Subject: Small payload aeroplane for our flying field

Hello,

We run flight-test courses for engineering students and need a small radio-controlled payload aeroplane with an electric ducted fan. Students handle it at close quarters, so we don't want an open propeller. We would take three aircraft a year.

The payload is a 500 g box, 130 x 55 x 50 mm. The aircraft must fly with or without it and not need rebalancing. Ready to fly without payload it should weigh no more than 2 kg. Span is limited to 2.2 m by our launch lane. Every piece must fit our car's load space, 1.4 x 0.5 x 0.4 m, and two people should be able to rig it in ten minutes with hand tools.

It starts from our bungee rail at up to 5 g. The rail pulls through two hooks, 160 mm apart between centres and 20 mm wide, one on each side of the body. They take 6 mm round pegs. We have no runway, so it comes down on mown grass. Loaded, it should stall below 10 m/s, stay controllable up to 25 m/s and stand 4 g in a turn. We need four minutes in the air. We fly in dry weather, 0 to 35 °C, and the aircraft stands in the sun between flights.

Our chargers are for 14.8 V lithium packs, and our class is for drives rated at 800 W. It must be possible to make the fan safe from outside while radio and controls stay alive, and loss of radio must stop the fan.

We can pay about €1,500 per aircraft, workshop time included. There is no separate money for tooling. Students break things, so single parts should be replaceable.

Regards,
Flight laboratory

---

**What the rail, the grass and the turn ask**

I budget 1,550 g ready to fly. A sum by groups comes nearer 1,790 g, so I size the structure for 1.79 + 0.5 = 2.29 kg. The launch then pulls 2.29 × 9.81 × 5 = 112 N. A 4 g turn puts about 45 N of lift on each wing half. For a hard belly landing I take 15 g, which makes the 240 g battery press down with 35 N. At 25 m/s the dynamic pressure is 383 Pa, and I allow 15 N on the tailplane and 9 N on the fin.

X runs aft from the nose tip and Z up from the belly.

**Where the fan goes**

The fan can stand behind the wing or above the nose. Its parts and guards weigh about 180 g. Moving them from above the nose to just behind the trailing edge shifts them about 440 mm aft. To balance that, the battery would have to go 180 × 440 / 240 = 330 mm further forward. With the same tail arm the body would be over 1.5 m long and would not fit the car.

So the fan stands on a pylon above the nose, with its lip at X 129. The price is a high thrust line. If the mass centres near Z 100, 13 N at 71 mm gives 0.9 N m nose-down, which the tail answers with about 1.3 N.

I buy the 70 mm fan complete and balanced, rated 800 W at 14.8 V. Its rated 0.14 N m at 40,000 rpm is 590 W at the shaft, and the rotor sits directly on the motor's shaft through an adapter.

An open duct would let a hand that reaches for the arming plug touch the rotor. A printed guard therefore closes each end, with slots no wider than 6 mm. ISO 13857 asks for 10 mm behind such slots; the rotor is 24 mm from the front guard and 47 mm from the rear one. The smooth spinner and motor bell are nearer, each behind a plate in the guard's middle. A bead of silicone holds each guard, so that a broken one can be cut off. I reckon that the bars cost 0.4 of the jet's dynamic pressure. At equal shaft power that leaves 13 / 1.4^(2/3) = 10.4 N of thrust; for loads and trim I keep the open duct's 13 N.

**A short pod and one boom**

A full-length fuselage would carry skin and frames where nothing is stowed. A 640 mm pod holds battery, electronics and payload, and one tube carries the tail. The horizontal tail has 0.063 m² about 0.73 m behind the wing, a tail volume of 0.44.

The boom is drawn 6061 tube, 15.9 mm across with a 0.7 mm wall. The tail load acts about 520 mm behind the rear clamp: 7.8 N m over a section modulus of 121 mm³ is 64 MPa. Carbon would be lighter, but the tube is clamped twice and cross-drilled in four places, which aluminium takes without reinforcement. It bends about 12 mm and 1.9° at the tail under that load. Pod, boom and tail stay together for transport.

**A wing that parts where the load is small**

Two 1 m halves would fit the car, but their joint would sit where bending is greatest: with the lift centred 440 mm out, 45 N × 388 mm = 17 N m between the wing bolts. I use a 1.2 m inner wing and two 400 mm panels. At that joint a panel's 16 N of lift gives only about 3 N m.

The main spar is a 14 × 12.1 mm carbon tube, at 147 MPa if it takes all the bending. A 12 mm tube slides 100 mm into it. A carbon pin takes each panel's twist, and one M3 screw holds the panel on. Four M4 nylon bolts hold the wing; a front one sees about 35 N at 4 g, or 4 MPa.

The foam weighs 150 kg/m³. A solid wing would take about 1.3 kg of it, most of the 2 kg allowed. The cores are therefore routed out to a 1.5 mm roof, fitted with thin ribs and closed by a foam skin. Glass cloth at 45° over that makes the torsion box.

**Making three a year without moulds**

A moulded shell needs tools that three aircraft cannot pay for. The pod is laser-cut birch plywood that locates itself by tabs and slots, under 2 mm foam skins. Wing and tail cores are routed. Brackets, clamps, tail saddle, fan guards and nose are printed in ASA, which keeps its shape in the sun. Horns are routed from phenolic laminate, and the aluminium tubes are sawn from stock. A broken part can be made again singly from its file.

**Battery, payload and balance**

The battery sits at X 94 to balance the tail. Its tray reaches forward into the nose on two plywood rails, 19 mm deep at the front frame. Their weakest section, at the hole for the launch peg, sees about 17 MPa in the 15 g landing.

The payload lies under the wing between the main frame's sill and a stop 145 mm behind it, centred at X 397.5. I estimate the empty balance point at X 400. Wherever the box sits between its stops, it moves that point by less than 3 mm.

**Launch pegs and belly**

One 6 × 4 mm carbon tube, 206 mm long, crosses the pod. At the pod's sides, 56 N × 37 mm over 17 mm³ gives about 122 MPa. The nose has slots, so it slides off forward over the rod; magnets hold it on.

Wheels would add mass and catch in grass. Three spruce keels stiffen the belly instead, and PET skid tapes take the wear.

**Torque at each surface**

As a harsh rule I put the full dynamic pressure on the whole surface, acting at mid-chord. What is available is servo stall times the linkage's lowest gearing.

- Ailerons at 25 m/s: 0.29 N m against 0.41.
- Elevator at 25 m/s: 0.12 N m against 0.34.
- Rudder at 25 m/s: 0.06 N m against 0.29.
- Full flap at 15 m/s: 0.19 N m against 0.48.

At 25 m/s full flap would ask 0.53 N m, so it is limited to 15 m/s. The hinges are full-length tape and have no bearings to wear.

**Two supplies from one battery**

The fan's plus lead passes through a pull-out arming plug with a 60 A fuse, then to an 80 A controller. The servo board is fed from ahead of that plug. Pulling the plug stops the fan and leaves radio and surfaces alive. All six servos stalled draw 4 × 1.2 + 2 × 0.8 = 6.4 A, and the board gives 8 A.

Tail leads run through the boom. An aluminium sleeve keeps them off the cross bolt. Wing leads have a plug at each panel joint.

**Assembly and service**

The rear frames and the trays go into one plywood side, the other side closes them, and the front frame slides on from ahead. Then come skins, fan, its two guards, the finished tail on its boom, battery, nose and hatch. At the field, the wing's two plugs go into the servo board, the wing takes four bolts and each panel one screw. The arming plug goes in last. The nose pulls off by hand to reach the battery.

**Check against the brief**

- Payload of 500 g, 130 x 55 x 50 mm: met; the bay is 145 mm long and each strap closes round a width of 60 mm. The box's top, at Z 64, stays below the wing leads at about Z 79.
- Balance with and without payload: to be tested. The estimate lies near the rear edge of the X 389 to 403 that I allow. Each millimetre beyond it would ask for the battery 1,790 / 240 = 7.5 mm further forward.
- Mass: 1,550 g budgeted, about 1,790 g by my sum; both are under 2 kg, to be weighed.
- Span: met, 2,000 mm of the 2,200 mm allowed.
- Load space: met; the largest piece is about 1,230 x 436 x 336 mm, in a space of 1,400 x 500 x 400 mm.
- Rigging in ten minutes: to be tested.
- Rail hooks: met; bare rod runs from 51 to 103 mm each side, and the hooks need 70 to 90.
- 5 g launch and 4 g turn: to be tested with a proof load. The sums above cover the cross rod, the main spar and the wing bolts, but not the printed brackets and ribs between them, which must be worked out first.
- Grass landing: to be tested. Beyond 7 to 8° nose-up the tail touches first; if landings need more, it must get a skid, which isn't in the model yet. At 15 g the payload presses on its tray with 0.5 × 9.81 × 15 = 74 N, and I still have to size the tray for that.
- Stall: about 8.2 m/s loaded, at an assumed lift coefficient of 1.2; to be tested.
- Control to 25 m/s: the servo torque is enough with flaps raised; freedom from flutter is to be tested.
- Four minutes: to be tested. Using 80% of 2.2 Ah allows 26 A on average, about half of full current. Both guards stay on for the test, as their lost thrust costs current.
- 0 to 35 °C and sun: to be tested. Before release I must work out how hot the battery gets under the black nose, and the hot-melt glue round the wing servos.
- 14.8 V and 800 W: met; the pack is 4S, 14.8 V, and the fan is rated 800 W.
- Fan made safe from outside: met by the circuit, as the plug breaks only the fan's feed. The plug stands on the deck, 99 mm behind the intake lip, and the guards keep a hand that reaches for it off the turning rotor. Their strength, their hold and the lost thrust are to be tested.
- Fan stops on loss of radio: to be tested; receiver and controller both have a failsafe.
- Replaceable parts: met for nose, fin, fan guards, control surfaces, wing panels and skid tapes; missed for parts that are glued in, such as the pod's frames. A glued-in fin would take the whole tail with it when it breaks. So it slides onto two pins bonded only into the boom, and two bolts hold it between the saddle's cheeks. Its strength, play and flutter are to be tested. For the frames I see no cheap cure: would the flight laboratory accept a whole new pod as the spare part?
- Price: not costed. The bought fan, stock tubes and mould-free processes serve it, but parts and workshop hours must be added up against the €1,500 before release.

design.py (build123d, millimetres) builds the pieces and their assembly, and ends with product, the parts list, where each made piece names the folder of its shop programs. Its other words: bodies: what moves as one, the first standing still; joins: how the copies of a body hold; joints: a tree, each at 0 in the pose drawn; loops: pins that close a linkage; cables: drawn only; order: each copy with the way it comes from, and how far; show: about six seconds of the product at work; carries: the load of its use; yearly: how many are made in a year; spec: the ratings, loads, sizes and flows of such a product; drives: what moves each axis; tools: tool points with their payload; balances: it walks, flies, swims or balances. Part 1 of 4:

FILE: design.py
"""Pod-and-boom payload aeroplane with an electric ducted fan. X runs aft from the nose tip, Y to starboard, Z up."""

import math
from functools import cache

from build123d import *


# ---------------------------------------------------------------- stock and fits
THIN_PLY, PLY, FRAME_PLY = 1, 2, 3  # birch aircraft plywood
WING_SKIN, POD_SKIN, LAMINATE, TAPE = 1.5, 2, 1.5, 0.1
CLOTH, CLOTH_GRAMS = 0.1, 50  # glass cloth of 25 g/m2, laid at 45 degrees in tinted epoxy: its thickness and g/m2 as laid
GLUE = 0.1  # bond line, each side
SLIP = 0.15  # each side, where a printed or laser-cut piece slides on another
M2_CLEAR, M25_CLEAR, M3_CLEAR, M4_CLEAR = 2.1, 2.7, 3.2, 4.3
MAGNET_D, MAGNET_T = 6, 2
STRAP_W, STRAP_T = 12, 0.8
PORT, STARBOARD = -1, 1
SIDES = (PORT, STARBOARD)

# ---------------------------------------------------------------- wing; x from the leading edge, z from the flat underside
WING_X, WING_Z, INCIDENCE = 327, 129, 1.5
HALF_SPAN, JOINT_Y = 1000, 600
CHORD, TIP_CHORD = 240, 180
BACK = [(0, 3), (1.25, 5.2), (2.5, 6.3), (5, 7.8), (10, 9.6), (20, 11.3), (30, 11.7), (40, 11.4), (50, 10.5), (60, 9.1), (70, 7.3)]  # per cent of the chord, after Clark Y
CHIN = [(0, 3), (1.25, 1), (2.5, 0.3), (4.5, 0)]
TRAILING_EDGE = 0.6  # per cent of the chord
FLAP_HINGE, AILERON_HINGE, HINGE_GAP, TAPE_W = 168, 150, 1.5, 12
FLAP_Y, AILERON_Y = (60, 592), (604, 996)
SPAR_X, SPAR_Z = 52, 8.6
MAIN_SPAR, OUTER_SPAR, SPAR_LAP = (14, 12.1), (12, 11), 100  # outside and bore
ROOF, BAY_R, REAR_WEB, LEDGE, BED_WALL, BED_SHOULDER = 1.5, 4, 4, 1.5, 1.9, 1.5
NOSE_BAY_X, MID_WEB = 15, (110, 112)  # ribbed hollows bring the shop's dense foam down to the weight of a solid light core
RIB_T, RIB_BRIDGE, RIB_SLOT = 1.5, 7.5, ((83, 13.5), 22, 9)  # foam ribs, halved into the mid web up to the bridge; place and size of the leads' slot
INNER_RIB_PITCH, OUTER_RIBS = 54, (62, 124, 205, 268, 331)
CLOTH_LAP = (44, 64)  # the cloth's seam, under the spar
ROOT_RIB_Y, ROOT_RIB_W, ROOT_RIB_END = 47, 10, 186
ROOT_RIB_WALL, ROOT_RIB_BOSS = 1, 10
WING_BOLT_X = (20, 179)
WING_BOLT_SEAT = 10
WING_BOLT_Y = ROOT_RIB_Y + ROOT_RIB_W / 2
CORE_Y = (ROOT_RIB_Y + ROOT_RIB_W, JOINT_Y - PLY)
PANEL_Y = (JOINT_Y + PLY, HALF_SPAN - PLY)
FAIRING_Y = FLAP_Y[0] - 1.5
FAIRING_HOLLOW, FAIRING_STEPS = (170, 38), [(217, 4), (201, 7.5), (185, 11)]  # front and half width; rear and depth of each step
NOTCH_RELIEF = 5  # drilled in the corners of the fairing's notches
RIB_PROUD = 0.8
WIRE_WAY = (85, 11)
RIB_HOLES, RIB_HOLE_D = [(70, 14), (101, 14), (119, 12)], 14
LOCK_X, LOCK_Y, LOCK_Z = 28, JOINT_Y - 11, WING_SKIN + FRAME_PLY  # one screw from below clamps an outer panel's tongue on its seat in the inner wing
LOCK_W, LOCK_T, LOCK_TIP, LOCK_HEAD, LOCK_LEAD_IN = 10, 4, 7, (5, 20), 1  # the head is as wide as the seat
LOCK_CLEAR, LOCK_WELL, LOCK_SCREW_L = 3.4, 7, 8  # the screw's head lies flush in a well of the skin
PANEL_PIN, PANEL_PIN_D, PANEL_PIN_L, PIN_PAD_D, PIN_PAD_BORE = (136, 8.5), 4, 16, 12, 4.1  # pin, pads, plugs and lock tongue are bonded with the panel in place
END_PLATE_HOLE, END_PLATE_WINDOW = (154, 9), ((70, 9.5), 5.5, (138, 6), 2.5)
WING_PLUG, WING_PLUG_TONGUE = (10.5, 5), (7.9, 2.6, 6)  # three-pin servo plug, 2.54 pitch
WING_SOCKET_L, WING_PLUG_L, WING_SOCKET_PLAY = 12, 10, 0.4  # the play leaves a panel's twist to its pin
FLAP_SLOPE, AILERON_SLOPE = 0.222, 0.215  # fall of the upper face
SURFACE_FLOOR, SURFACE_RIB, SURFACE_TAIL, POCKET_R, POCKETS = 1.5, 3, 4, 4.2, 5
BEVEL, AILERON_LAND, TAIL_LAND = 30, 3, 1.5  # hinge bevel
HORN_SLOT, HORN_SHOULDER = 1.6, 3

# ---------------------------------------------------------------- micro servo; output along z, ears on z = 0
SERVO_L, SERVO_W, SERVO_UP, SERVO_DOWN, SERVO_AXIS = 22.8, 12.2, 6.8, 15.9, 6.1
SERVO_EARS, SERVO_EAR_T, SERVO_HOLES = 32.3, 2.5, 27.8
SERVO_COLLAR_D, SERVO_COLLAR_H, SERVO_SPLINE, SPLINE_TEETH, SPLINE_TOP = 11.6, 4, 4.8, 21, 13.8
SERVO_MID = SERVO_AXIS - SERVO_L / 2
SERVO_LEAD = (SERVO_AXIS, 0, 4 - SERVO_DOWN)
SERVO_PLAY, LEAD_NOTCH = 0.25, (1.6, 5)  # round the case; depth and width where its lead passes
ARM_TOP, ARM_T, INNER_HOLE, MIDDLE_HOLE, OUTER_HOLE, ARM_SLOT = 15, 1.5, 10, 14, 18, 12
WING_SERVO_RATING, TAIL_SERVO_RATING = (0.3, 1.2, 375), (0.18, 0.8, 600)  # N m and A at stall, degrees a second
FLAP_SERVO, AILERON_SERVO = (88, 307), (82, 777)  # middle of the case
SERVO_FRAME, PLUG_BESIDE = 40, 26  # a wing servo's plug lies on the skin, this far from its ears
FLAP_HORN, AILERON_HORN = (28, -18), (18, -22)  # clevis pin, from the hinge
FLAP_HORN_BASE, AILERON_HORN_BASE = (17, 34), (12, 25)
ROD_D, ROD_L, ROD_BEND, ROD_LEG = 2, 94, 3, 7.8
ROD_THREAD, LEG_THREAD, ROD_PLAY = 12, 3.8, 0.2  # M2 at both ends
ROD_PLANE = ARM_TOP + ROD_BEND + 0.1
CLEVIS_FORK, CLEVIS_L, CLEVIS_PIN, ROD_START = 17, 27, 1.6, 19

# ---------------------------------------------------------------- pod
POD_HALF, BELLY, POD_TOP, BILGE_R, NOSE_TOP_R = 45, 0.5, 120, 10, 3
NOSE_L, OGIVE_L, NOSE_WALL, NOSE_BLUNT = 180, 172, 1, 0.8
HEEL_X, POD_END = 536, 640
BILGE_Z = BELLY + BILGE_R
SIDE_OUT = POD_HALF - POD_SKIN
SIDE_IN = SIDE_OUT - PLY
DECK_Z = POD_TOP - PLY
SLOPE = math.atan2(POD_TOP - BILGE_Z, POD_END - HEEL_X)
CROSS_ROD, CROSS_ROD_D, CROSS_ROD_L = (163, 33), 6, 206
COLLAR_D, COLLAR_L, NOSE_SLOT = 12, 6, 9  # the nose slides off over the rod; each collar's tongue fills its slot
NOSE_MAGNETS, NOSE_PAD = [(side * 38, 62) for side in SIDES], 16
NOSE_INLET = (35, 80, 15)  # cooling air for battery and controller: point, rear edge and half width
SIDE_VENT = ((577, 92), 26, 3)
PORT_SLITS, SLIT_ANGLE = [((403, 77), 10, 3), ((435, 19), 7, 2)], 78
LUG_R = 11
MAIN_FRAME_X, BOOM_FRAME_X, TAIL_FRAME_X = 322, 520, 600
FRAME_TABS, TAIL_FRAME_TAB, TAB = (35, 97), 105, 14
FRAME_RIM, SILL_Z, TAIL_FRAME_Z = 7, 16, 89
BELLY_STRIP_W, SKID_T = 6, 0.15  # the skid tapes beside the strip peel off when worn
KEEL_W, KEEL_T, KEEL_Y = 3, 7, (-24, 0, 24)
WEB_TAB_X, WEB_SLOT, WEB_WINDOW, DRIVER_HOLE = 545, 1.3, 30, 7  # the driver reaches the rear clamp through deck and web
TRAY_X, TRAY_Z, TRAY_NOSE_W, TRAY_NOSE_R, TRAY_RELIEF, TRAY_TABS = 54, 39, 52, 10, 3, (205, 295)
TRAY_TOP, RAIL_Y = TRAY_Z + PLY, (TRAY_NOSE_W - PLY) / 2
RAIL_DEPTHS, RAIL_BELLY_X, RAIL_TABS, RAIL_END_TAB = (5, 19, 10), (156, 190), (98, 150), 7  # at the tip, in the front frame and at the main frame
RAIL_Z, RAIL_END_Z, RAIL_POST = TRAY_Z - RAIL_DEPTHS[1], TRAY_Z - RAIL_DEPTHS[2], 6  # a frame keeps a post beside each rail
PAYLOAD_TABS, PAYLOAD_STRAPS, PAYLOAD_W = (345, 422, 500), (365, 430), 60
PAYLOAD_PAD, PAYLOAD_END, STOP_TOP, STOP_TABS = (45, 25, 1.5), 470, 25, (-20, 20)  # between main frame and stop the load is centred on the balance point
LEAD_CLIPS, LEAD_CLIP, CLIP_WALL = [(360, 95), (478, 95)], (8, 9, 5.5), 1  # they keep the tail leads against the port side
SHELF_X, SHELF_Z = (246, 312), 76
HATCH_X, LEDGE_X, HATCH_MAGNETS = (244, 324), 310, [(316, -25), (316, 25)]
FINGER_X, FINGER_HOLE, HATCH_TILT = 298, 18, 25  # the hatch tilts up about its front edge, and its tongue draws out
SEAT_X, FORMER_SEAT, FORMER_FOOT = WING_X + 6, 10, (5, 6)  # where the wing's seat begins; the former's width under the wing; its foot on the main frame
DECK_TAB, TONGUE = 212, (16, 30, 5)  # tongue: length, width, reach under the deck
REAR_DECK_X = (568, POD_END - POD_SKIN)
FITTING_W, FITTING_DROP, FITTING_TIP_R, FITTING_REACH = 28, 27, 5.5, 14
FITTING_PLATE, FITTING_SHELF, FITTING_WALL, FITTING_SCREWS = 3, 8, 1.5, (15, 27)

# ---------------------------------------------------------------- bought 70 mm fan unit; z runs aft from the lip
FAN_X, FAN_Z = 129, 171
FAN_BORE, FAN_WALL, RING_WALL, FAN_RING_D, TIP_GAP = 70, 1.6, 1, 76, 0.5
BELL_R, BELL_ANGLE, SHROUD_Z, SLEEVE = 32, 50, (25, 83), 6
VANES, VANE_T, VANE_END, CUP_D, MOTOR_PLATE = 5, 1.4, 66, 30, (43, 45.5)
MOTOR_D, MOTOR_L, MOTOR_BASE, MOTOR_BASE_D, MOTOR_SHAFT, MOTOR_SHAFT_L, SHAFT_FLAT = 28, 36, 8, 27, 4, 13, 1.5
MOTOR_HOLES = [(8, 0), (-8, 0), (0, 9.5), (0, -9.5)]  # motor face, M3 at 16 and 19
PHASE_Z, LEAD_PITCH, LEAD_WAY, DUCT_WINDOW = 49.5, 4, 13, (52, 75)  # the window passes the motor's plug
BLADES, HUB_D, ROTOR_Z, HUB_WEB = 12, 28, (25, 39), 6
BLADE_ROWS = [(13, 13, 54), (24, 16, 41), (35, 17, 32)]  # radius, chord, pitch angle
ADAPTER_D, ADAPTER_L, ADAPTER_BORE_L, STUB_D, STUB_L, STUB_FLATS, SET_SCREW_Z = 10, 10, 9.5, 6, 7.5, 5, 5
STUB_THREAD, STUB_ROUND, ADAPTER_CHAMFER = 7, 1, 0.3
SPINNER_D, SPINNER_L, SPINNER_R, SPINNER_NOSE_D = 22, 19, 32, 8
SPINNER_WALL, SPINNER_SEAT, SPINNER_RECESS, SPINNER_PILOT = 0.8, 3, 6, 2
ADAPTER_Z = ROTOR_Z[0] + HUB_WEB
PYLON_X, PYLON_HALF, PYLON_H, PYLON_WELL, SHIM = (170, 213), 10.5, 12, (179, 204), 0.5
PYLON_FOOT_X, PYLON_FOOT_HALF, PYLON_FOOT_T = (185, 224), 21.5, 2.5
PYLON_BOLTS = [(x, side * 17) for x in (190, 219) for side in SIDES]
FAN_BOLT_X, FAN_BOLT_Z, FAN_LUG_T = (175, 208), 128, 2
PYLON_Z = POD_TOP + SHIM
FAN_LUG_OUT = PYLON_HALF + SLIP + FAN_LUG_T
GUARD_BAR, GUARD_GAP, GUARD_SPOKES, GUARD_SKIRT = (1.2, 3), 6, 8, 2  # finger guards: width and depth of a bar, widest slot, spokes, reach over the intake's lip
INTAKE_GUARD, OUTLET_GUARD = (46, 4), (FAN_BORE / 2, 2)  # inner radius of the rim, and rings within it

# ---------------------------------------------------------------- boom and tail
BOOM_D, BOOM_WALL, BOOM_Z, BOOM_X = 15.875, 0.7, 103, (505, 1112)  # 5/8 inch tube
CLAMP_L, CLAMP_R, CLAMP_FLANGE, CLAMP_SLIT, CLAMP_JAW, PINCH_Y, CLAMP_BOSS = 10, 11, 2.5, 1.2, 6, 13.5, 14.5
CLAMP_HOLES = [(-16, 0), (24, -4.6)]
BOLT_SLEEVE = (4, M3_CLEAR, 15.3)  # outside, bore, length: it shuts the cross bolt off from the leads, and ends within the boom's walls
TAIL_Z, TAIL_T, FIN_T, EDGE_R = 95, 5, 5, 2
ELEVATOR_X, ELEVATOR_CHORD, TAIL_HALF, TAIL_ROOT_X, TAIL_TIP_X = 1193, 38, 218, 1052, 1118
TAIL_SLOT_END = 1130
TAIL_BOLTS = [(x, side * 16) for x in (1076, 1097) for side in SIDES]
SPAR_BOLTS, SPAR_PLATE = [(1143, y) for _, y in TAIL_BOLTS[:2]], (1116, 1153, 25)  # front, rear, half width
TAIL_BOLT_L = 14
TAIL_WASHER, SPAR_WASHER = (12, M3_CLEAR, 1), (9, M3_CLEAR, 0.8)
TAIL_SPAR_X, TAIL_SPAR, FIN_SPAR_X, FIN_SPAR = 1136, (1, 426, 4), 1105, (1, 218, 4)  # carbon strips on edge, in grooves
TAIL_DOUBLER = [(1062, 0), (1070, 25), (1090, 88), (1104, 88), (1115, 70), (1115, 0)]
ELEVATOR_PLATE = (6.5, 22, 46)  # front, rear, half width
ELEVATOR_STRIP = (8, 80, 0.5)  # carbon, along the plate
FIN_Z = BOOM_Z + BOOM_D / 2
RUDDER_X, FIN_ROOT_X, FIN_TIP_X, FIN_TOP = 1144, 942, 1058, 336
RUDDER_CHORDS = (48, 26)
FIN_DOUBLER = [(1016, 112), (1016, 123), (1057, 209), (1072, 205), (1138, 128), (1138, 112)]
FIN_DOUBLER_SLOTS = [((1036, 128), (1061, 186)), ((1063, 138), (1073, 163)), ((1084, 136), (1090, 152))]
FIN_BOLTS = [(1088, 119), (1126, 119)]
FIN_PIN_X, SADDLE_PIN_X, PIN_D, FIN_PIN_DEPTH = (968, 1005), 1067, 2, 18
SADDLE_X, SADDLE_R, SADDLE_WALL, CHEEK_X, CHEEK_TOP, SERVO_DECK_T = (1062, 1133), 9.6, 2, (1078, 1134), 124, 4.4
SADDLE_Z, CHEEK_IN = TAIL_Z + TAIL_T + CLOTH, FIN_T / 2 + CLOTH + THIN_PLY + GLUE
CHEEK_LEAD_IN = 0.5  # at the mouth of the fin's slot
SADDLE_END_WALL, SPINE_RAMP = 8, (10, 14)  # behind the boom's channel; height and length of the rib from there to the servo deck
SPACER_D = 6  # takes a bolt's squeeze through the foam
NUT_CHANNEL = (4, SERVO_HOLES + 4.6, 1.6)  # under each tail servo; keeps its M2 nuts from turning
SERVO_NUT_GROOVE = (5.5, 1.5)  # width and depth in the tailplane
TAIL_SERVO = (1163, 20)
TAIL_PLUG, TAIL_LEAD_Y, TAIL_LEAD_SLOT = (1122, 22), 37, (12, 6.5)  # the servos' leads climb through the tailplane to sockets on the saddle
LINK_L, BALL_D, BALL_L, SOCKET_L, LINK_ROD_L = 36, 4.8, 6, 13, 22
ELEVATOR_HORN, ELEVATOR_HORN_BASE, TILLER_PIN = (6, 27), (9, 19), (22, -7)  # from the hinges
LINK_Z = SADDLE_Z + SERVO_DECK_T + ARM_TOP + BALL_L / 2
RUDDER_Z = LINK_Z + BALL_L / 2 + LAMINATE
TAIL_SHAFT_Y = TAIL_SERVO[1] - SERVO_MID
ELEVATOR_LINK_Y = -(TAIL_SHAFT_Y + MIDDLE_HOLE)
ELEVATOR_HORN_Y = ELEVATOR_LINK_Y + BALL_L / 2 + LAMINATE / 2

# ---------------------------------------------------------------- electrics
VOLTS = 14.8
BATTERY, BATTERY_X, BATTERY_STRAPS = (105, 34, 33), 94, (72, 124)
BATTERY_PAD = (80, 25, 1.5)  # hook and loop; holds the pack where it is set for balance
ESC, ESC_AT, ESC_STRAP_X, ESC_PLUG_AT = (64, 32, 12), (204, -6), 192, (260, 30)
RECEIVER, RECEIVER_AT = (40, 22, 12), (279, 24)
XT60, XT60_FLANGE, XT60_HOLES, XT60_PITCH, XT60_DEPTH, XT60_PLUG_L = (15.8, 8.4), (27, 12, 2.5), 21.4, 7.2, 10, 12  # XT60 panel socket
BATTERY_SOCKET_AT, ARMING_AT = (24, 92), (228, 30)
PLUG_GRIP, POWER_SOCKET_L, POWER_PLUG_L, XT60_TONGUE = 0.06, 14, 10, (13.8, 6.4, 7)
MR60, MR60_TONGUE, MR60_PITCH = (21, 9), (18.6, 6.6, 7), 6.4  # MR60 three-pole plug, 3.5 mm bullets
PHASE_PLUG_Z, PHASE_FORK = 73, 3  # the motor's half sits in a fork of the front frame
RADIO_FUSE, RADIO_FUSE_AT = (4, 14), (214, 12, 106)
BOARD, BOARD_CORNER, BOARD_AT, STANDOFF = (62, 48, 1.6), 2, (278, -15), 10
BOARD_HOLES = [(x * 27.5, y * 20.5) for x in (-1, 1) for y in (-1, 1)]
BOARD_SOCKETS = {"battery": (-25.5, -9), "receiver": (-5.5, 19), "throttle": (15, 19), "left wing": (-21.5, 10.5), "right wing": (-4, 10.5), "elevator": (11, 10.5), "rudder": (23.5, 10.5)}
LEADS_AT_SLEEVE, LEADS_IN_BOOM = (4.1, -0.8), (3.2, -2.5)  # from its axis: beside the cross bolt's sleeve, and past the pins
BOARD_Z = SHELF_Z + PLY + STANDOFF

LOW = (Align.CENTER, Align.CENTER, Align.MIN)
HIGH = (Align.CENTER, Align.CENTER, Align.MAX)


# ================================================================ sketching aids
def patch(x0, x1, y0, y1, radius=0, mode=Mode.ADD):
    """A rectangle between these lines, in the open sketch."""
    with Locations(((x0 + x1) / 2, (y0 + y1) / 2)):
        if radius:
            RectangleRounded(abs(x1 - x0), abs(y1 - y0), radius, mode=mode)
        else:
            Rectangle(abs(x1 - x0), abs(y1 - y0), mode=mode)


def holes(places, diameter):
    with Locations(*places):
        Circle(diameter / 2, mode=Mode.SUBTRACT)


def slots(places, width, height, play=GLUE):
    """Openings for tabs or fitted parts of this size."""
    with Locations(*places):
        Rectangle(width + 2 * play, height + 2 * play, mode=Mode.SUBTRACT)


def rounded(corners, radius):
    with BuildSketch() as shape:
        Polygon(*corners, align=None)
        fillet(shape.vertices(), radius)
    return shape.sketch


def tapered_arm(a, a_radius, b, b_radius):
    """Two circles and the band that is tangent to both."""
    way = math.atan2(b[1] - a[1], b[0] - a[0])
    spread = math.acos((a_radius - b_radius) / math.dist(a, b))
    on = lambda centre, radius, turn: (centre[0] + radius * math.cos(way + turn), centre[1] + radius * math.sin(way + turn))
    with BuildSketch() as shape:
        with BuildLine():
            Line(on(a, a_radius, spread), on(b, b_radius, spread))
            ThreePointArc(on(b, b_radius, spread), on(b, b_radius, 0), on(b, b_radius, -spread))
            Line(on(b, b_radius, -spread), on(a, a_radius, -spread))
            ThreePointArc(on(a, a_radius, -spread), on(a, a_radius, math.pi), on(a, a_radius, spread))
        make_face()
    return shape.sketch


def blade(left, right, tip, radius):
    """A point that stands on the line from left to right, and ends in an arc about tip."""
    hand = 1 if tip[1] > left[1] else -1

    def touch(corner, way):
        angle = math.atan2(corner[1] - tip[1], corner[0] - tip[0]) + way * math.acos(radius / math.dist(corner, tip))
        return tip[0] + radius * math.cos(angle), tip[1] + radius * math.sin(angle)

    with BuildSketch() as shape:
        with BuildLine():
            Polyline(touch(left, -hand), left, right, touch(right, hand))
            ThreePointArc(touch(right, hand), (tip[0], tip[1] + hand * radius), touch(left, -hand))
        make_face()
    return shape.sketch


def across(y):
    """The plane of a rib at this station: x aft, y up, z to port."""
    return Plane.XZ.offset(-y)


def handed(piece, side):
    return piece if side == STARBOARD else mirror(piece, about=Plane.XZ)


# ================================================================ wing
def chord_at(y):
    return CHORD + (TIP_CHORD - CHORD) * (y - JOINT_Y) / (HALF_SPAN - JOINT_Y)


@cache
def contour(chord):
    """Chin, back and the straight fall to the trailing edge."""
    size = lambda points: [(x * chord / 100, z * chord / 100) for x, z in points]
    fall = size([BACK[-1], (100, TRAILING_EDGE)])
    with BuildLine():
        chin = Spline(*size(CHIN), tangents=[(0, -1), (1, 0)], tangent_scalars=(1, 1))
        back = Spline(*size(BACK), tangents=[(0, 1), (Vector(fall[1]) - Vector(fall[0])).normalized()], tangent_scalars=(1, 1))
        tail = Line(*fall)
    return chin.edge(), back.edge(), tail.edge()


@cache
def aerofoil(chord):
    chin, back, tail = contour(chord)
    with BuildSketch() as section:
        with BuildLine():
            add([chin, back, tail])
            Polyline(tail @ 1, (chord, 0), chin @ 1)
        make_face()
    return section.sketch


def under_back(chord, x, wall):
    """Height at x of a face that lies one wall under the wing's back."""
    _, back, tail = contour(chord)
    edge = back if x < (tail @ 0).X else tail
    low, high = 0, 1
    while high - low > 1e-6:
        middle = (low + high) / 2
        low, high = (middle, high) if (edge @ middle).X < x else (low, middle)
    return (edge @ low).Y - wall / (edge % low).X


def bays(hinge, spar_d):
    """The hollows ahead of the spar, over it, and behind it on both sides of the mid web."""
    bed, shoulder = spar_d / 2 + GLUE + BED_WALL, spar_d / 2 - BED_SHOULDER
    return [(NOSE_BAY_X, SPAR_X - bed), (SPAR_X - shoulder, SPAR_X + shoulder), (SPAR_X + bed, MID_WEB[0]), (MID_WEB[1], hinge - HINGE_GAP / 2 - REAR_WEB)]


def skin_x(hinge):
    return NOSE_BAY_X - LEDGE, hinge - HINGE_GAP / 2 - REAR_WEB + LEDGE


def bay_roof(chord, front, rear):
    return [(x, under_back(chord, x, ROOF)) for x in (front, (front + rear) / 2, rear)]


def bay_section(roof):
    front, rear = roof[0][0], roof[2][0]
    with BuildSketch() as bay:
        with BuildLine():
            ThreePointArc(*roof)
            Polyline(roof[2], (rear, -1), (front, -1), roof[0])
        make_face()
        fillet(bay.vertices().sort_by(Axis.Y)[-2:], BAY_R)
    return bay.sketch


def wing_core(length, chords, hinge, spar_d, ribs):
    """Upper shell with leading edge, spar bed and webs, from y = 0; open below for the spar, the ribs, the leads and the skin."""
    ends = list(zip((0, length), chords))
    with BuildPart() as core:
        loft([across(y) * aerofoil(chord) for y, chord in ends], ruled=True)
        split(bisect_by=Plane.YZ.offset(hinge - HINGE_GAP / 2), keep=Keep.BOTTOM)
        for front, rear in bays(hinge, spar_d):
            loft([across(y) * bay_section(bay_roof(chord, front, rear)) for y, chord in ends], ruled=True, mode=Mode.SUBTRACT)
        with BuildSketch(across(-1)):
            with Locations((SPAR_X, SPAR_Z)):
                Circle(spar_d / 2 + GLUE)
            patch(SPAR_X - spar_d / 2 - GLUE, SPAR_X + spar_d / 2 + GLUE, -1, SPAR_Z)
            patch(*skin_x(hinge), -1, WING_SKIN)
        extrude(amount=-length - 2, mode=Mode.SUBTRACT)
        with BuildSketch():
            for y in ribs:
                patch(MID_WEB[0] - 1, MID_WEB[1] + 1, y - (RIB_T + GLUE) / 2, min(y + (RIB_T + GLUE) / 2, length))
        extrude(amount=RIB_BRIDGE, mode=Mode.SUBTRACT)
    return core.part


INNER_L, OUTER_L = CORE_Y[1] - CORE_Y[0], PANEL_Y[1] - PANEL_Y[0]
CENTRE_RIBS = [ROOT_RIB_Y + side * INNER_RIB_PITCH / 2 for side in SIDES]
INNER_RIBS = sorted(y for k in range(1, 5) for y in (k * INNER_RIB_PITCH, INNER_L - k * INNER_RIB_PITCH))  # the servo's frame stands for the middle one
TIP_RIB = OUTER_L - RIB_T / 2
CENTRE_CORE = (2 * ROOT_RIB_Y, (CHORD, CHORD), FLAP_HINGE, MAIN_SPAR[0], CENTRE_RIBS)
INNER_CORE = (INNER_L, (CHORD, CHORD), FLAP_HINGE, MAIN_SPAR[0], INNER_RIBS)
OUTER_CORE = (OUTER_L, tuple(map(chord_at, PANEL_Y)), AILERON_HINGE, OUTER_SPAR[0], [*OUTER_RIBS, TIP_RIB])


def make_centre_core():
    return wing_core(*CENTRE_CORE)


def make_inner_core():
    return wing_core(*INNER_CORE)


def make_left_outer_core():
    return handed(wing_core(*OUTER_CORE), PORT)


def make_right_outer_core():
    return wing_core(*OUTER_CORE)


def foam_rib(core, station, leads):
    """Fills both bays behind the spar, so that their lift reaches it in shear"""
    length, chords, hinge, spar_d, _ = core
    with BuildPart() as rib:
        with BuildSketch():
            for front, rear in bays(hinge, spar_d)[2:]:
                root, tip = (bay_roof(chord, front + GLUE, rear - GLUE) for chord in chords)
                add(bay_section([(x, z0 + (z1 - z0) * station / length - GLUE) for (x, z0), (_, z1) in zip(root, tip)]))
            patch(MID_WEB[0] - 1, MID_WEB[1] + 1, 0, RIB_BRIDGE - GLUE)
            patch(0, hinge, -2, WING_SKIN, mode=Mode.SUBTRACT)
            if leads:
                with Locations(RIB_SLOT[0]):
                    SlotOverall(*RIB_SLOT[1:], mode=Mode.SUBTRACT)
        extrude(amount=RIB_T)
    return rib.part


def make_inner_rib():
    return foam_rib(INNER_CORE, 0, leads=True)


def make_outer_rib(station):
    return foam_rib(OUTER_CORE, station, leads=PANEL_Y[0] + station < AILERON_SERVO[1])


def servo_opening(play=SERVO_PLAY):
    """A servo on its side, with room for its arm: x along the case, y along the output."""
    with BuildSketch() as opening:
        patch(SERVO_AXIS - SERVO_L - play, SERVO_AXIS + play, -SERVO_DOWN - play, SERVO_UP + play)
        patch(SERVO_MID - SERVO_EARS / 2 - play, SERVO_MID + SERVO_EARS / 2 + play, -play, SERVO_EAR_T + play)
        patch(0, SERVO_AXIS + LEAD_NOTCH[0], SERVO_LEAD[2] - LEAD_NOTCH[1] / 2, SERVO_LEAD[2] + LEAD_NOTCH[1] / 2)
        patch(-10, SERVO_AXIS + play, 0, ARM_TOP)
        patch(-ARM_SLOT, ARM_SLOT, SERVO_UP + SERVO_COLLAR_H + 1, ARM_TOP + 1.5)
    return opening.sketch


def crank_pin(shaft, arm, horn, rod, hand):
    """Where a servo arm's pin stands when its rod reaches the horn."""
    reach = math.dist(shaft, horn)
    angle = math.atan2(horn[1] - shaft[1], horn[0] - shaft[0]) + hand * math.acos((arm**2 + reach**2 - rod**2) / (2 * arm * reach))
    return shaft[0] + arm * math.cos(angle), shaft[1] + arm * math.sin(angle)


class WingLinkage:
    """Servo, arm, pushrod and horn of one wing surface. arm: the hole that the rod takes; points: the way its output points in y; aft: 1 if the output is at the case's rear end."""

    def __init__(self, name, hinge, horn, servo, arm, side, points, aft):
        self.name, self.radius, self.side, self.points, self.aft = name, arm, side, points, aft
        shaft = (servo[0] - aft * SERVO_MID, SERVO_W / 2)
        horn = (hinge + horn[0], horn[1])
        pin = crank_pin(shaft, arm, horn, ROD_L, -1)
        ears_y = side * servo[1] + points * (SERVO_DOWN - SERVO_UP - SERVO_COLLAR_H) / 2
        self.y = ears_y + points * ROD_PLANE
        self.hinge = Vector(hinge, self.y, -TAPE / 2)
        self.shaft, self.pin, self.horn = Vector(shaft[0], ears_y, shaft[1]), Vector(pin[0], self.y, pin[1]), Vector(horn[0], self.y, horn[1])
        self.case = Plane(self.shaft, (aft, 0, 0), (0, points, 0)).location
        self.arm = Plane(self.shaft, (pin[0] - shaft[0], 0, pin[1] - shaft[1]), (0, points, 0)).location
        self.rod = Plane(self.horn, self.pin - self.horn, (0, points, 0)).location
        self.plan = self.case * Rot(X=90)
        self.plug = Plane((servo[0] + aft * (WING_SOCKET_L - WING_PLUG_L) / 2, ears_y - points * PLUG_BESIDE, WING_SKIN + WING_PLUG[1] / 2), (0, 1, 0), (aft, 0, 0)).location


FLAPS = [WingLinkage(name, FLAP_HINGE, FLAP_HORN, FLAP_SERVO, MIDDLE_HOLE, side, PORT, 1) for name, side in (("left flap", PORT), ("right flap", STARBOARD))]
AILERONS = [WingLinkage(name, AILERON_HINGE, AILERON_HORN, AILERON_SERVO, INNER_HOLE, side, side, -1) for name, side in (("left aileron", PORT), ("right aileron", STARBOARD))]
WING_LINKS = FLAPS + AILERONS


def skin_opening(stations, link):
    """For the servo, and in the inner wing for the head of the panel's lock screw."""
    start = Pos(Y=-min(link.side * y for y in stations))
    with BuildSketch() as opening:
        add(start * Pos(Z=-SERVO_W / 2) * link.plan * servo_opening())
        if link in FLAPS:
            with Locations(start * Pos(LOCK_X, link.side * LOCK_Y)):
                Circle(LOCK_WELL / 2)
    return opening.sketch


def wing_skin(stations, hinge, link):
    """Lower skin from y = 0."""
    with BuildPart() as skin:
        with BuildSketch():
            patch(*skin_x(hinge), 0, stations[1] - stations[0])
            add(skin_opening(stations, link), mode=Mode.SUBTRACT)
        extrude(amount=WING_SKIN)
    return skin.part


def make_left_inner_skin():
    return wing_skin(CORE_Y, FLAP_HINGE, FLAPS[0])


def make_right_inner_skin():
    return wing_skin(CORE_Y, FLAP_HINGE, FLAPS[1])


def make_outer_skin():
    return wing_skin(PANEL_Y, AILERON_HINGE, AILERONS[1])


def make_centre_skin():
    with BuildPart() as skin:
        with BuildSketch():
            patch(*skin_x(FLAP_HINGE), -ROOT_RIB_Y, ROOT_RIB_Y)
            with Locations((WIRE_WAY[0], 0)):
                SlotOverall(44, 20, rotation=90, mode=Mode.SUBTRACT)  # the wing plugs pass here
        extrude(amount=WING_SKIN)
    return skin.part


def clothed_aerofoil(chord):
    chin, back, tail = contour(chord)
    outside = lambda edge, way, at: at + edge.tangent_at(at).rotate(Axis.Z, way * 90) * CLOTH
    with BuildSketch() as section:
        with BuildLine():
            lower, upper = (Spline(*[outside(edge, way, Vector(point) * chord / 100) for point in points], tangents=[edge % 0, edge % 1], tangent_scalars=(1, 1))
                            for edge, points, way in ((chin, CHIN, -1), (back, BACK, 1)))
            Polyline(upper @ 1, tail @ 1 + (0, CLOTH), (chord, -CLOTH), lower @ 1)
        make_face()
    return section.sketch


def wing_cloth(core, opening):
    """The hard skin that makes a panel a torsion box; it stops at the hinge tape and at the end ribs"""
    length, chords, hinge = core[:3]
    ends = list(zip((0, length), chords))
    with BuildPart() as cloth:
        loft([across(y) * clothed_aerofoil(chord) for y, chord in ends], ruled=True)
        loft([across(y) * aerofoil(chord) for y, chord in ends], ruled=True, mode=Mode.SUBTRACT)
        split(bisect_by=Plane.YZ.offset(hinge - HINGE_GAP / 2), keep=Keep.BOTTOM)
        with BuildSketch():
            patch(*CLOTH_LAP, 0, length)
        extrude(amount=-2 * CLOTH)
        with BuildSketch():
            add(opening)
            patch(hinge - TAPE_W / 2, hinge, 0, length)
        extrude(amount=WING_SKIN, both=True, mode=Mode.SUBTRACT)
    return cloth.part


def make_centre_cloth():
    """The underside stays bare where it sits on the pod."""
    with BuildSketch() as seat:
        patch(0, FLAP_HINGE, 0, CENTRE_CORE[0])
    return wing_cloth(CENTRE_CORE, seat.sketch)


def make_inner_cloth(link):
    return wing_cloth(INNER_CORE, skin_opening(CORE_Y, link))


def make_outer_cloth(side):
    return handed(wing_cloth(OUTER_CORE, skin_opening(PANEL_Y, AILERONS[1])), side)


def make_servo_frame():
    with BuildPart() as frame:
        with BuildSketch():
            with Locations((SERVO_MID, 0)):
                RectangleRounded(SERVO_FRAME, SERVO_FRAME, 5)
            add(servo_opening(GLUE), mode=Mode.SUBTRACT)
        extrude(amount=PLY / 2, both=True)
    return frame.part


def make_root_rib():
    """Carries the spar's load to two wing bolts."""
    with BuildPart() as rib:
        with BuildSketch() as outline:
            add(aerofoil(CHORD))
            patch(ROOT_RIB_END, CHORD + 1, -1, 30, mode=Mode.SUBTRACT)
        extrude(amount=ROOT_RIB_W)
        with BuildSketch(Plane.XY.offset(ROOT_RIB_WALL)):
            add(outline.sketch)
            offset(amount=-ROOT_RIB_WALL, kind=Kind.INTERSECTION)
            patch(WING_BOLT_X[0] - ROOT_RIB_BOSS / 2, WING_BOLT_X[0] + ROOT_RIB_BOSS / 2, -1, 30, mode=Mode.SUBTRACT)
            patch(WING_BOLT_X[1] - ROOT_RIB_BOSS / 2, CHORD, -1, 30, mode=Mode.SUBTRACT)
            patch(SPAR_X - 0.5, SPAR_X + 0.5, -1, 30, mode=Mode.SUBTRACT)
            patch(*MID_WEB, -1, 30, mode=Mode.SUBTRACT)
            holes([(SPAR_X, SPAR_Z)], MAIN_SPAR[0] + 4)
        extrude(amount=ROOT_RIB_W, mode=Mode.SUBTRACT)
        with BuildSketch():
            with Locations((SPAR_X, SPAR_Z)):
                Circle(MAIN_SPAR[0] / 2 + GLUE)
            with Locations((WIRE_WAY[0], 14)):
                SlotOverall(40, 17)
            with Locations((142, 10.5)):
                SlotOverall(48, 11)
        extrude(amount=ROOT_RIB_W, mode=Mode.SUBTRACT)
        with Locations(*[Plane((x, WING_BOLT_SEAT, ROOT_RIB_W / 2), z_dir=(0, 1, 0)) for x in WING_BOLT_X]):
            Cylinder(M4_CLEAR / 2, 40, mode=Mode.SUBTRACT)
            Cylinder(3.8, 30, align=LOW, mode=Mode.SUBTRACT)
    return rib.part


def joint_rib(spar_d, lock_foot, lock_play):
    with BuildPart() as rib:
        with BuildSketch():
            add(aerofoil(CHORD))
            offset(amount=RIB_PROUD)
            holes([(SPAR_X, SPAR_Z)], spar_d + GLUE)
            slots([(LOCK_X, (lock_foot + LOCK_Z + LOCK_T) / 2)], LOCK_W, LOCK_Z + LOCK_T - lock_foot, lock_play)
            holes([PANEL_PIN], PANEL_PIN_D + 2 * SLIP)
            holes(RIB_HOLES, RIB_HOLE_D)
            slots([WIRE_WAY], *WING_PLUG)
        extrude(amount=PLY)
    return rib.part


def make_inner_joint_rib():
    """Its slot holds the lock seat's tab."""
    return joint_rib(MAIN_SPAR[0], WING_SKIN, SLIP)


def make_outer_joint_rib():
    return joint_rib(OUTER_SPAR[0], LOCK_Z, GLUE)


def make_lock_tongue():
    """Reaches through both joint ribs, with its head behind the outer one; x points outboard from the screw"""
    neck, (head_l, head_w) = PANEL_Y[0] - LOCK_Y, LOCK_HEAD
    with BuildPart() as tongue:
        with BuildSketch():
            patch(-LOCK_TIP, neck, -LOCK_W / 2, LOCK_W / 2)
            patch(neck, neck + head_l, -head_w / 2, head_w / 2)
        extrude(amount=LOCK_T)
        chamfer(tongue.edges().group_by(Axis.X)[0], LOCK_LEAD_IN)
        Hole(2)  # M3 heat-set insert
    return tongue.part


def make_lock_seat():
    """Lies on the skin; a pull on the panel presses its shoulders against the inner joint rib; x points outboard from the screw"""
    shoulder = CORE_Y[1] - LOCK_Y
    with BuildPart() as seat:
        with BuildSketch() as outline:
            patch(-LOCK_TIP, shoulder, -LOCK_HEAD[1] / 2, LOCK_HEAD[1] / 2)
            fillet(outline.vertices().group_by(Axis.X)[0], 5)
            patch(shoulder, shoulder + PLY - 2 * GLUE, -LOCK_W / 2, LOCK_W / 2)
            holes([(0, 0)], LOCK_CLEAR)
        extrude(amount=FRAME_PLY)
    return seat.part


def make_end_plate():
    with BuildPart() as plate:
        with BuildSketch():
            add(aerofoil(CHORD))
            offset(amount=RIB_PROUD)
            holes([(SPAR_X, SPAR_Z)], OUTER_SPAR[0] + GLUE)
            holes([END_PLATE_HOLE], PANEL_PIN_D)
            add(tapered_arm(*END_PLATE_WINDOW), mode=Mode.SUBTRACT)
        extrude(amount=PLY)
    return plate.part


def make_pin_pad():
    with BuildPart() as pad:
        with BuildSketch():
            Circle(PIN_PAD_D / 2)
            Circle(PIN_PAD_BORE / 2, mode=Mode.SUBTRACT)
        extrude(amount=FRAME_PLY)
    return pad.part


def fairing_step(rear):
    front, half = FAIRING_HOLLOW
    return [(front, -half), (rear, -half), (rear, half), (front, half)]


def make_centre_fairing():
    """The fixed trailing edge between the flaps, notched for the root ribs, and hollow over the pod."""
    front = FLAP_HINGE - HINGE_GAP / 2
    with BuildPart() as fairing:
        with BuildSketch(across(0)):
            edge = CHORD * TRAILING_EDGE / 100
            Polygon((front, 0), (CHORD, 0), (CHORD, edge), (front, edge + (CHORD - front) * FLAP_SLOPE), align=None)
        extrude(amount=FAIRING_Y, both=True)
        with BuildSketch():
            for side in SIDES:
                patch(front - 1, ROOT_RIB_END, side * ROOT_RIB_Y, side * (FAIRING_Y + 1))
            with Locations(*[(ROOT_RIB_END, side * ROOT_RIB_Y) for side in SIDES]):
                Circle(NOTCH_RELIEF / 2)
        extrude(amount=30, mode=Mode.SUBTRACT)
        for rear, depth in FAIRING_STEPS:
            extrude(rounded(fairing_step(rear), POCKET_R), amount=depth, mode=Mode.SUBTRACT)
    return fairing.part


class Wedge:
    """A flap or aileron: x from its hinge, y from its inner end. A pocketed core with a flat underside, closed by a skin."""

    def __init__(self, stations, chords, slope, land=None):
        self.length, self.chords, self.slope, self.land = stations[1] - stations[0], chords, slope, land
        self.top = Plane(self.point(chords[0], 0), (1, 0, -slope), (slope, slope * (chords[0] - chords[1]) / self.length, 1))

    def chord(self, y):
        return self.chords[0] + (self.chords[1] - self.chords[0]) * y / self.length

    def point(self, x, y):
        return Vector(x, y, (self.chord(y) - x) * self.slope)

    def front(self, y):
        """Where the upper face begins, behind the hinge bevel."""
        lean = math.tan(math.radians(BEVEL)) if self.land else 0
        return (HINGE_GAP / 2 + (self.chord(y) * self.slope - (self.land or 0)) * lean) / (1 + self.slope * lean)

    def outline(self):
        return [(HINGE_GAP / 2, 0), (self.chords[0] - SURFACE_TAIL, 0), (self.chords[1] - SURFACE_TAIL, self.length), (HINGE_GAP / 2, self.length)]

    def pocket_x(self, y):
        return self.front(y) + SURFACE_RIB, self.chord(y) - 2 * SURFACE_FLOOR / self.slope

    def pockets(self):
        pitch = (self.length - SURFACE_RIB) / POCKETS
        ends = [(SURFACE_RIB + k * pitch, (k + 1) * pitch) for k in range(POCKETS)]
        return [[(self.pocket_x(a)[0], a), (self.pocket_x(a)[1], a), (self.pocket_x(b)[1], b), (self.pocket_x(b)[0], b)] for a, b in ends]


FLAP = Wedge(FLAP_Y, (CHORD - FLAP_HINGE,) * 2, FLAP_SLOPE)
AILERON = Wedge(AILERON_Y, tuple(chord_at(y) - AILERON_HINGE for y in AILERON_Y), AILERON_SLOPE, AILERON_LAND)
FLAP_HORN_Y = [abs(link.y) - FLAP_Y[0] for link in FLAPS]
AILERON_HORN_Y = AILERONS[1].y - AILERON_Y[0]


def hinge_bevel(land, length):
    """What is cut from the front of a surface so that it can swing toward its upper face."""
    with BuildPart() as bevel:
        with BuildSketch(across(0)):
            Polygon((HINGE_GAP / 2, land), (HINGE_GAP / 2 + 20 * math.tan(math.radians(BEVEL)), land + 20), (-1, land + 20), (-1, land), align=None)
        extrude(amount=length + 1, both=True)
    return bevel.part


def wedge_core(wedge, horn_base, horn_y):
    with BuildPart() as core:
        with BuildSketch():
            Polygon(*wedge.outline(), align=None)
        extrude(amount=25)
        split(bisect_by=wedge.top, keep=Keep.BOTTOM)
        if wedge.land:
            add(hinge_bevel(wedge.land, wedge.length), mode=Mode.SUBTRACT)
        with BuildSketch(Plane.XY.offset(SURFACE_FLOOR)):
            for corners in wedge.pockets():
                add(rounded(corners, POCKET_R))
        extrude(amount=25, mode=Mode.SUBTRACT)
        with BuildSketch():
            SlotCenterPoint((sum(horn_base) / 2, horn_y), (horn_base[1], horn_y), HORN_SLOT)
        extrude(amount=SURFACE_FLOOR, mode=Mode.SUBTRACT)
    return core.part


def make_left_flap():
    return handed(wedge_core(FLAP, FLAP_HORN_BASE, FLAP_HORN_Y[0]), PORT)


def make_right_flap():
    return wedge_core(FLAP, FLAP_HORN_BASE, FLAP_HORN_Y[1])


def make_left_aileron():
    return handed(wedge_core(AILERON, AILERON_HORN_BASE, AILERON_HORN_Y), PORT)


def make_right_aileron():
    return wedge_core(AILERON, AILERON_HORN_BASE, AILERON_HORN_Y)


def wedge_skin(wedge):
    corners = [(wedge.front(0), 0), (wedge.chord(0), 0), (wedge.chord(wedge.length), wedge.length), (wedge.front(wedge.length), wedge.length)]
    with BuildPart() as skin:
        with BuildSketch():
            Polygon(*[tuple(wedge.top.to_local_coords(wedge.point(*corner)))[:2] for corner in corners], align=None)
        extrude(amount=WING_SKIN)
    return skin.part


def make_flap_skin():
    return wedge_skin(FLAP)


def make_aileron_skin():
    return wedge_skin(AILERON)


def make_surface_cloth(wedge, horn_base, horn_y, side):
    """From the hinge tape round the trailing edge and over the skin."""
    rise = wedge.top.z_dir * WING_SKIN
    with BuildPart() as cloth:
        for y in (0, wedge.length):
            chord, front = wedge.chord(y), wedge.point(wedge.front(y), y) + rise
            with BuildSketch(across(y)):
                Polygon((TAPE_W / 2, 0), (chord, 0), (chord + rise.X, rise.Z), (front.X, front.Z), (front.X, front.Z + CLOTH),
                        (chord + rise.X + CLOTH, rise.Z + CLOTH), (chord + CLOTH, -CLOTH), (TAPE_W / 2, -CLOTH), align=None)
        loft(ruled=True)
        with BuildSketch():
            SlotCenterPoint((sum(horn_base) / 2, horn_y), (horn_base[1], horn_y), HORN_SLOT)
        extrude(amount=-2 * CLOTH, mode=Mode.SUBTRACT)
    return handed(cloth.part, side)


def wing_horn(wedge, y, base, pin):
    """Its foot fills the pocket like a rib, and its blade passes through the floor."""
    front, rear = wedge.pocket_x(y)[0] + GLUE, base[1] + 6
    with BuildPart() as horn:
        with BuildSketch():
            Polygon((front, SURFACE_FLOOR), (rear, SURFACE_FLOOR), *[(x, wedge.point(x, y).Z - GLUE) for x in (rear, front)], align=None)
            patch(*base, 0, SURFACE_FLOOR)
            add(blade((base[0], 0), (base[1], 0), pin, 2.8))
            holes([pin], CLEVIS_PIN + 0.1)
        extrude(amount=LAMINATE)
    return horn.part


def make_flap_horn():
    return wing_horn(FLAP, 0, FLAP_HORN_BASE, FLAP_HORN)


def make_aileron_horn():
    return wing_horn(AILERON, AILERON_HORN_Y, AILERON_HORN_BASE, AILERON_HORN)


TAPES = {"Flap": FLAP.length - 4, "Aileron": AILERON.length - 4, "Elevator": 2 * TAIL_HALF - 4, "Rudder": round(FIN_TOP - RUDDER_Z) - 4}


def make_hinge_tape(surface):
    with BuildPart() as tape:
        Box(TAPE_W, TAPES[surface], TAPE, align=HIGH)
    return tape.part


def make_pushrod():
    """Along x from the clevis pin; its bent end goes through the servo arm and takes a lock nut."""
    with BuildPart() as rod:
        with BuildLine(Plane.XZ):
            FilletPolyline((ROD_START, 0), (ROD_L, 0), (ROD_L, -ROD_LEG), radius=ROD_BEND)
        with BuildSketch(Plane.YZ.offset(ROD_START)):
            Circle(ROD_D / 2)
        sweep()
    return rod.part


# ================================================================ pod
def seat_z(x):
    """Height of the wing's underside."""
    return WING_Z - (x - WING_X) * math.tan(math.radians(INCIDENCE))


def under_slope(z):
    """Where the inner face of the rear panel lies at this height."""
    return HEEL_X + (z - BILGE_Z) / math.tan(SLOPE) - POD_SKIN / math.sin(SLOPE)


SEAT_END = WING_X + CHORD - 1
FITTING_SEATS = [Pos(WING_X, WING_Z) * Rot(Z=-INCIDENCE) * Pos(x, 0) for x in WING_BOLT_X]


def nose_size(x):
    return (1 - (1 - min(x / OGIVE_L, 1)) ** 2) ** NOSE_BLUNT

def nose_section(x, wall=0):
    """The pod's section, shrunk along the ogive; the tip is rounder than the base."""
    size, growth = nose_size(x), (nose_size(x + 0.1) - nose_size(x - 0.1)) / 0.2
    half, high = (full * size - wall * math.hypot(1, full * growth) for full in (POD_HALF, (POD_TOP - BELLY) / 2))
    radii = [max(min(radius + 6 * (1 - size) - wall, 0.8 * half), 0.1) for radius in (BILGE_R, NOSE_TOP_R)]
    with BuildSketch() as section:
        with Locations((0, (POD_TOP + BELLY) / 2)):
            Rectangle(2 * half, 2 * high)
        fillet(section.vertices().sort_by(Axis.Y)[:2], radii[0])
        fillet(section.vertices().sort_by(Axis.Y)[-2:], radii[1])
    return section.sketch


def make_nose():
    stations = lambda first, last: [first + (last - first) * (k / 15) ** 1.6 for k in range(16)]
    with BuildPart() as nose:
        loft([Plane.YZ.offset(x) * nose_section(x) for x in stations(1, NOSE_L)])
        loft([Plane.YZ.offset(x) * nose_section(x, NOSE_WALL) for x in stations(4, NOSE_L + 1)], mode=Mode.SUBTRACT)
        with BuildSketch(across(0)):
            SlotCenterPoint((NOSE_L, CROSS_ROD[1]), CROSS_ROD, NOSE_SLOT)
        extrude(amount=POD_HALF + 1, both=True, mode=Mode.SUBTRACT)
        point, rear, half = NOSE_INLET
        with BuildSketch(Plane.XY.offset(POD_TOP)):
            add(rounded([(point, 0), (rear, -half), (rear, half)], 2))
        extrude(amount=-POD_TOP / 2, mode=Mode.SUBTRACT)
    return nose.part


def make_nose_pad():
    """Glued inside the nose's wall, round a magnet; x points outboard"""
    wall = POD_HALF - NOSE_WALL - GLUE - NOSE_MAGNETS[1][0]
    with BuildPart() as pad:
        with BuildSketch():
            Circle(MAGNET_D)
            patch(-MAGNET_D, wall, -NOSE_PAD, NOSE_PAD, mode=Mode.INTERSECT)
            Polygon((0, MAGNET_D), (0, -MAGNET_D), (wall, -NOSE_PAD / 2), (wall, NOSE_PAD / 2), align=None)
            holes([(0, 0)], MAGNET_D + GLUE)
        extrude(amount=FRAME_PLY)
    return pad.part


def make_collar():
    """Stands on its lug at z = 0; its tongue runs along x, flush with the nose."""
    width = NOSE_SLOT - 2 * SLIP
    with BuildPart() as collar:
        with BuildSketch():
            Circle(width / 2)
            patch(0, NOSE_L - CROSS_ROD[0] - GLUE, -width / 2, width / 2)
        extrude(amount=POD_SKIN)
        with BuildSketch(Plane.XZ):
            Polygon((0, POD_SKIN), (width / 2, POD_SKIN), (COLLAR_D / 2, POD_SKIN + 2), (COLLAR_D / 2, POD_SKIN + COLLAR_L), (0, POD_SKIN + COLLAR_L), align=None)
        revolve(axis=Axis.Z)
        chamfer(collar.edges().group_by(Axis.Z)[-1], 0.5)
        Hole(CROSS_ROD_D / 2 + GLUE)
    return collar.part


def fitting_outline(inset=0):
    return blade((inset - FITTING_W / 2, 0), (FITTING_W / 2 - inset, 0), (0, -FITTING_DROP), FITTING_TIP_R - inset)


def make_wing_fitting():
    """A V-shaped bracket on the pod's side: y up from its shelf, z outward."""
    with BuildPart() as fitting:
        extrude(fitting_outline(), amount=FITTING_REACH)
        with BuildSketch(Plane.XY.offset(FITTING_PLATE)):
            add(fitting_outline(FITTING_WALL))
            patch(-FITTING_W, FITTING_W, -FITTING_WALL, 1, mode=Mode.SUBTRACT)
            patch(-5, 5, -FITTING_SHELF, 1, mode=Mode.SUBTRACT)
        extrude(amount=FITTING_REACH, mode=Mode.SUBTRACT)
        with BuildSketch(Plane.YZ):
            foot = -FITTING_DROP - FITTING_TIP_R
            Polygon((-FITTING_SHELF, FITTING_REACH), (foot, FITTING_PLATE + 1), (foot, FITTING_REACH + 1), (-FITTING_SHELF, FITTING_REACH + 1), align=None)
        extrude(amount=FITTING_W, both=True, mode=Mode.SUBTRACT)
        with Locations(*[(0, -drop) for drop in FITTING_SCREWS]):
            Hole(M3_CLEAR / 2)
        with Locations(Plane((0, 0, WING_BOLT_Y - SIDE_OUT), z_dir=(0, 1, 0))):
            Cylinder(2.5, FITTING_SHELF, align=HIGH, mode=Mode.SUBTRACT)  # M4 heat-set insert
    return fitting.part


def make_inner_side():
    with BuildPart() as side:
        with BuildSketch():
            Polygon((NOSE_L, BILGE_Z), (under_slope(BILGE_Z), BILGE_Z), (under_slope(DECK_Z), DECK_Z), (REAR_DECK_X[0], DECK_Z), (SEAT_END, seat_z(SEAT_END)),
                    (SEAT_X, seat_z(SEAT_X)), (SEAT_X - 2, DECK_Z), (NOSE_L, DECK_Z), align=None)
            patch(DECK_TAB - TAB / 2, DECK_TAB + TAB / 2, DECK_Z, POD_TOP)
            patch(CROSS_ROD[0], NOSE_L, CROSS_ROD[1] - LUG_R, CROSS_ROD[1] + LUG_R)
            with Locations(CROSS_ROD):
                Circle(LUG_R)
            holes([CROSS_ROD], CROSS_ROD_D + 2 * GLUE)
            holes([seat * Pos(0, -drop) for seat in FITTING_SEATS for drop in FITTING_SCREWS], M3_CLEAR)
            slots([(x + FRAME_PLY / 2, z) for x in (MAIN_FRAME_X, BOOM_FRAME_X) for z in FRAME_TABS] + [(TAIL_FRAME_X + FRAME_PLY / 2, TAIL_FRAME_TAB)], FRAME_PLY, TAB)
            slots([(x, TRAY_Z + PLY / 2) for x in TRAY_TABS], TAB, PLY)
            slots([(x, BILGE_Z + PLY / 2) for x in PAYLOAD_TABS] + [(sum(SHELF_X) / 2, SHELF_Z + PLY / 2)], TAB, PLY)
            slots([((LEDGE_X + MAIN_FRAME_X) / 2, DECK_Z - PLY / 2)], TAB / 2, PLY)
            slots([(WEB_TAB_X, DECK_Z - WEB_SLOT / 2)], TAB, WEB_SLOT)
            for window in ((188, 315, 19, 33), (188, 239, 47, 111), (246, 315, 47, 71), (246, 315, 83, 110)):
                patch(*window, 5, Mode.SUBTRACT)
            for window in ([(331, 21), (414, 21), (366, 91), (331, 86)], [(422, 22), (482, 116), (358, 118)], [(430, 21), (514, 21), (514, 82), (471, 86)], [(529, 24), (594, 93), (594, 110), (529, 110)]):
                add(rounded(window, 5), mode=Mode.SUBTRACT)
        extrude(amount=PLY)
    return side.part


def keel_notches():
    for y in KEEL_Y:
        patch(y - KEEL_W / 2 - GLUE, y + KEEL_W / 2 + GLUE, 0, BELLY + POD_SKIN + KEEL_T, mode=Mode.SUBTRACT)


def make_front_frame():
    """Stands the battery's rails on the keels, and is the spigot that the nose slides over"""
    with BuildPart() as frame:
        with BuildSketch():
            add(nose_section(NOSE_L, NOSE_WALL + 2 * SLIP))
            slots([(side * (SIDE_IN + PLY), CROSS_ROD[1]) for side in SIDES], 2 * PLY, 2 * LUG_R)
            patch(-TRAY_NOSE_W / 2 - GLUE, TRAY_NOSE_W / 2 + GLUE, TRAY_Z, TRAY_Z + 10, mode=Mode.SUBTRACT)
            for side in SIDES:
                patch(side * (RAIL_Y - PLY / 2 - GLUE), side * (RAIL_Y + PLY / 2 + GLUE), RAIL_Z, TRAY_Z, mode=Mode.SUBTRACT)
            patch(-32, 32, TRAY_TOP + 2, 81, 5, Mode.SUBTRACT)
            fork = MR60[0] / 2 + PHASE_FORK
            patch(ESC_AT[1] - fork, ESC_AT[1] + fork, PHASE_PLUG_Z - MR60[1] / 2, 84, 1)
            slots([(ESC_AT[1], PHASE_PLUG_Z)], *MR60)
            patch(RAIL_POST - RAIL_Y, RAIL_Y - RAIL_POST, SILL_Z, TRAY_Z - FRAME_RIM, 6, Mode.SUBTRACT)
            keel_notches()
            holes(NOSE_MAGNETS, MAGNET_D + GLUE)
            patch(-35, 5, 87, 111, 5, Mode.SUBTRACT)
            patch(11, 35, 102, 111, 4, Mode.SUBTRACT)
            slots([BATTERY_SOCKET_AT], *XT60)
            holes([(BATTERY_SOCKET_AT[0] + way * XT60_HOLES / 2, BATTERY_SOCKET_AT[1]) for way in (-1, 1)], M25_CLEAR)
        extrude(amount=FRAME_PLY)
    return frame.part


def bilge_outline():
    """What lies inside the skins under the inner sides."""
    with BuildSketch() as bilge:
        patch(-SIDE_OUT, SIDE_OUT, BELLY + POD_SKIN, BILGE_Z + BILGE_R, BILGE_R - POD_SKIN)
        patch(-POD_HALF, POD_HALF, 0, BILGE_Z, mode=Mode.INTERSECT)
    return bilge.sketch


def frame_outline():
    with BuildSketch() as frame:
        add(bilge_outline())
        patch(-SIDE_IN, SIDE_IN, BILGE_Z, DECK_Z)
        for z in FRAME_TABS:
            patch(-SIDE_OUT, SIDE_OUT, z - TAB / 2, z + TAB / 2)
        keel_notches()
    return frame.sketch


def boom_holes():
    holes([(0, BOOM_Z)], BOOM_D + 0.5)
    holes([(y, BOOM_Z + z) for y, z in CLAMP_HOLES], M3_CLEAR)


def make_main_frame():
    """Its sill is the payload's front stop, and two ears hold down the ends of the battery's rails"""
    with BuildPart() as frame:
        with BuildSketch():
            add(frame_outline())
            patch(FRAME_RIM - SIDE_IN, SIDE_IN - FRAME_RIM, STOP_TOP, DECK_Z - FRAME_RIM, 10, Mode.SUBTRACT)
            for side in SIDES:
                patch(side * (RAIL_Y - RAIL_POST), side * SIDE_IN, SILL_Z, TRAY_TOP, 3)
            slots([(side * RAIL_Y, RAIL_END_Z + RAIL_END_TAB / 2) for side in SIDES], PLY, RAIL_END_TAB)
        extrude(amount=FRAME_PLY)
    return frame.part


def make_boom_frame():
    with BuildPart() as frame:
        with BuildSketch():
            add(frame_outline())
            patch(FRAME_RIM - SIDE_IN, SIDE_IN - FRAME_RIM, SILL_Z, TAIL_FRAME_Z - 2, 10, Mode.SUBTRACT)
            boom_holes()
        extrude(amount=FRAME_PLY)
    return frame.part


def make_tail_frame():
    with BuildPart() as frame:
        with BuildSketch():
            patch(-SIDE_IN, SIDE_IN, TAIL_FRAME_Z, DECK_Z)
            patch(-SIDE_OUT, SIDE_OUT, TAIL_FRAME_TAB - TAB / 2, TAIL_FRAME_TAB + TAB / 2)
            boom_holes()
        extrude(amount=FRAME_PLY)
    return frame.part


def make_shear_web():
    """Closes the top of the pod between the boom's frames, and takes the fin's side load in shear"""
    front = BOOM_FRAME_X + FRAME_PLY
    with BuildPart() as web:
        with BuildSketch():
            patch(front, TAIL_FRAME_X, -SIDE_IN, SIDE_IN)
            patch(WEB_TAB_X - TAB / 2, WEB_TAB_X + TAB / 2, -SIDE_OUT, SIDE_OUT)
            holes([((front + TAIL_FRAME_X) / 2, 0)], WEB_WINDOW)
            holes([(TAIL_FRAME_X - CLAMP_L / 2, PINCH_Y)], DRIVER_HOLE)
        extrude(amount=THIN_PLY)
    return web.part
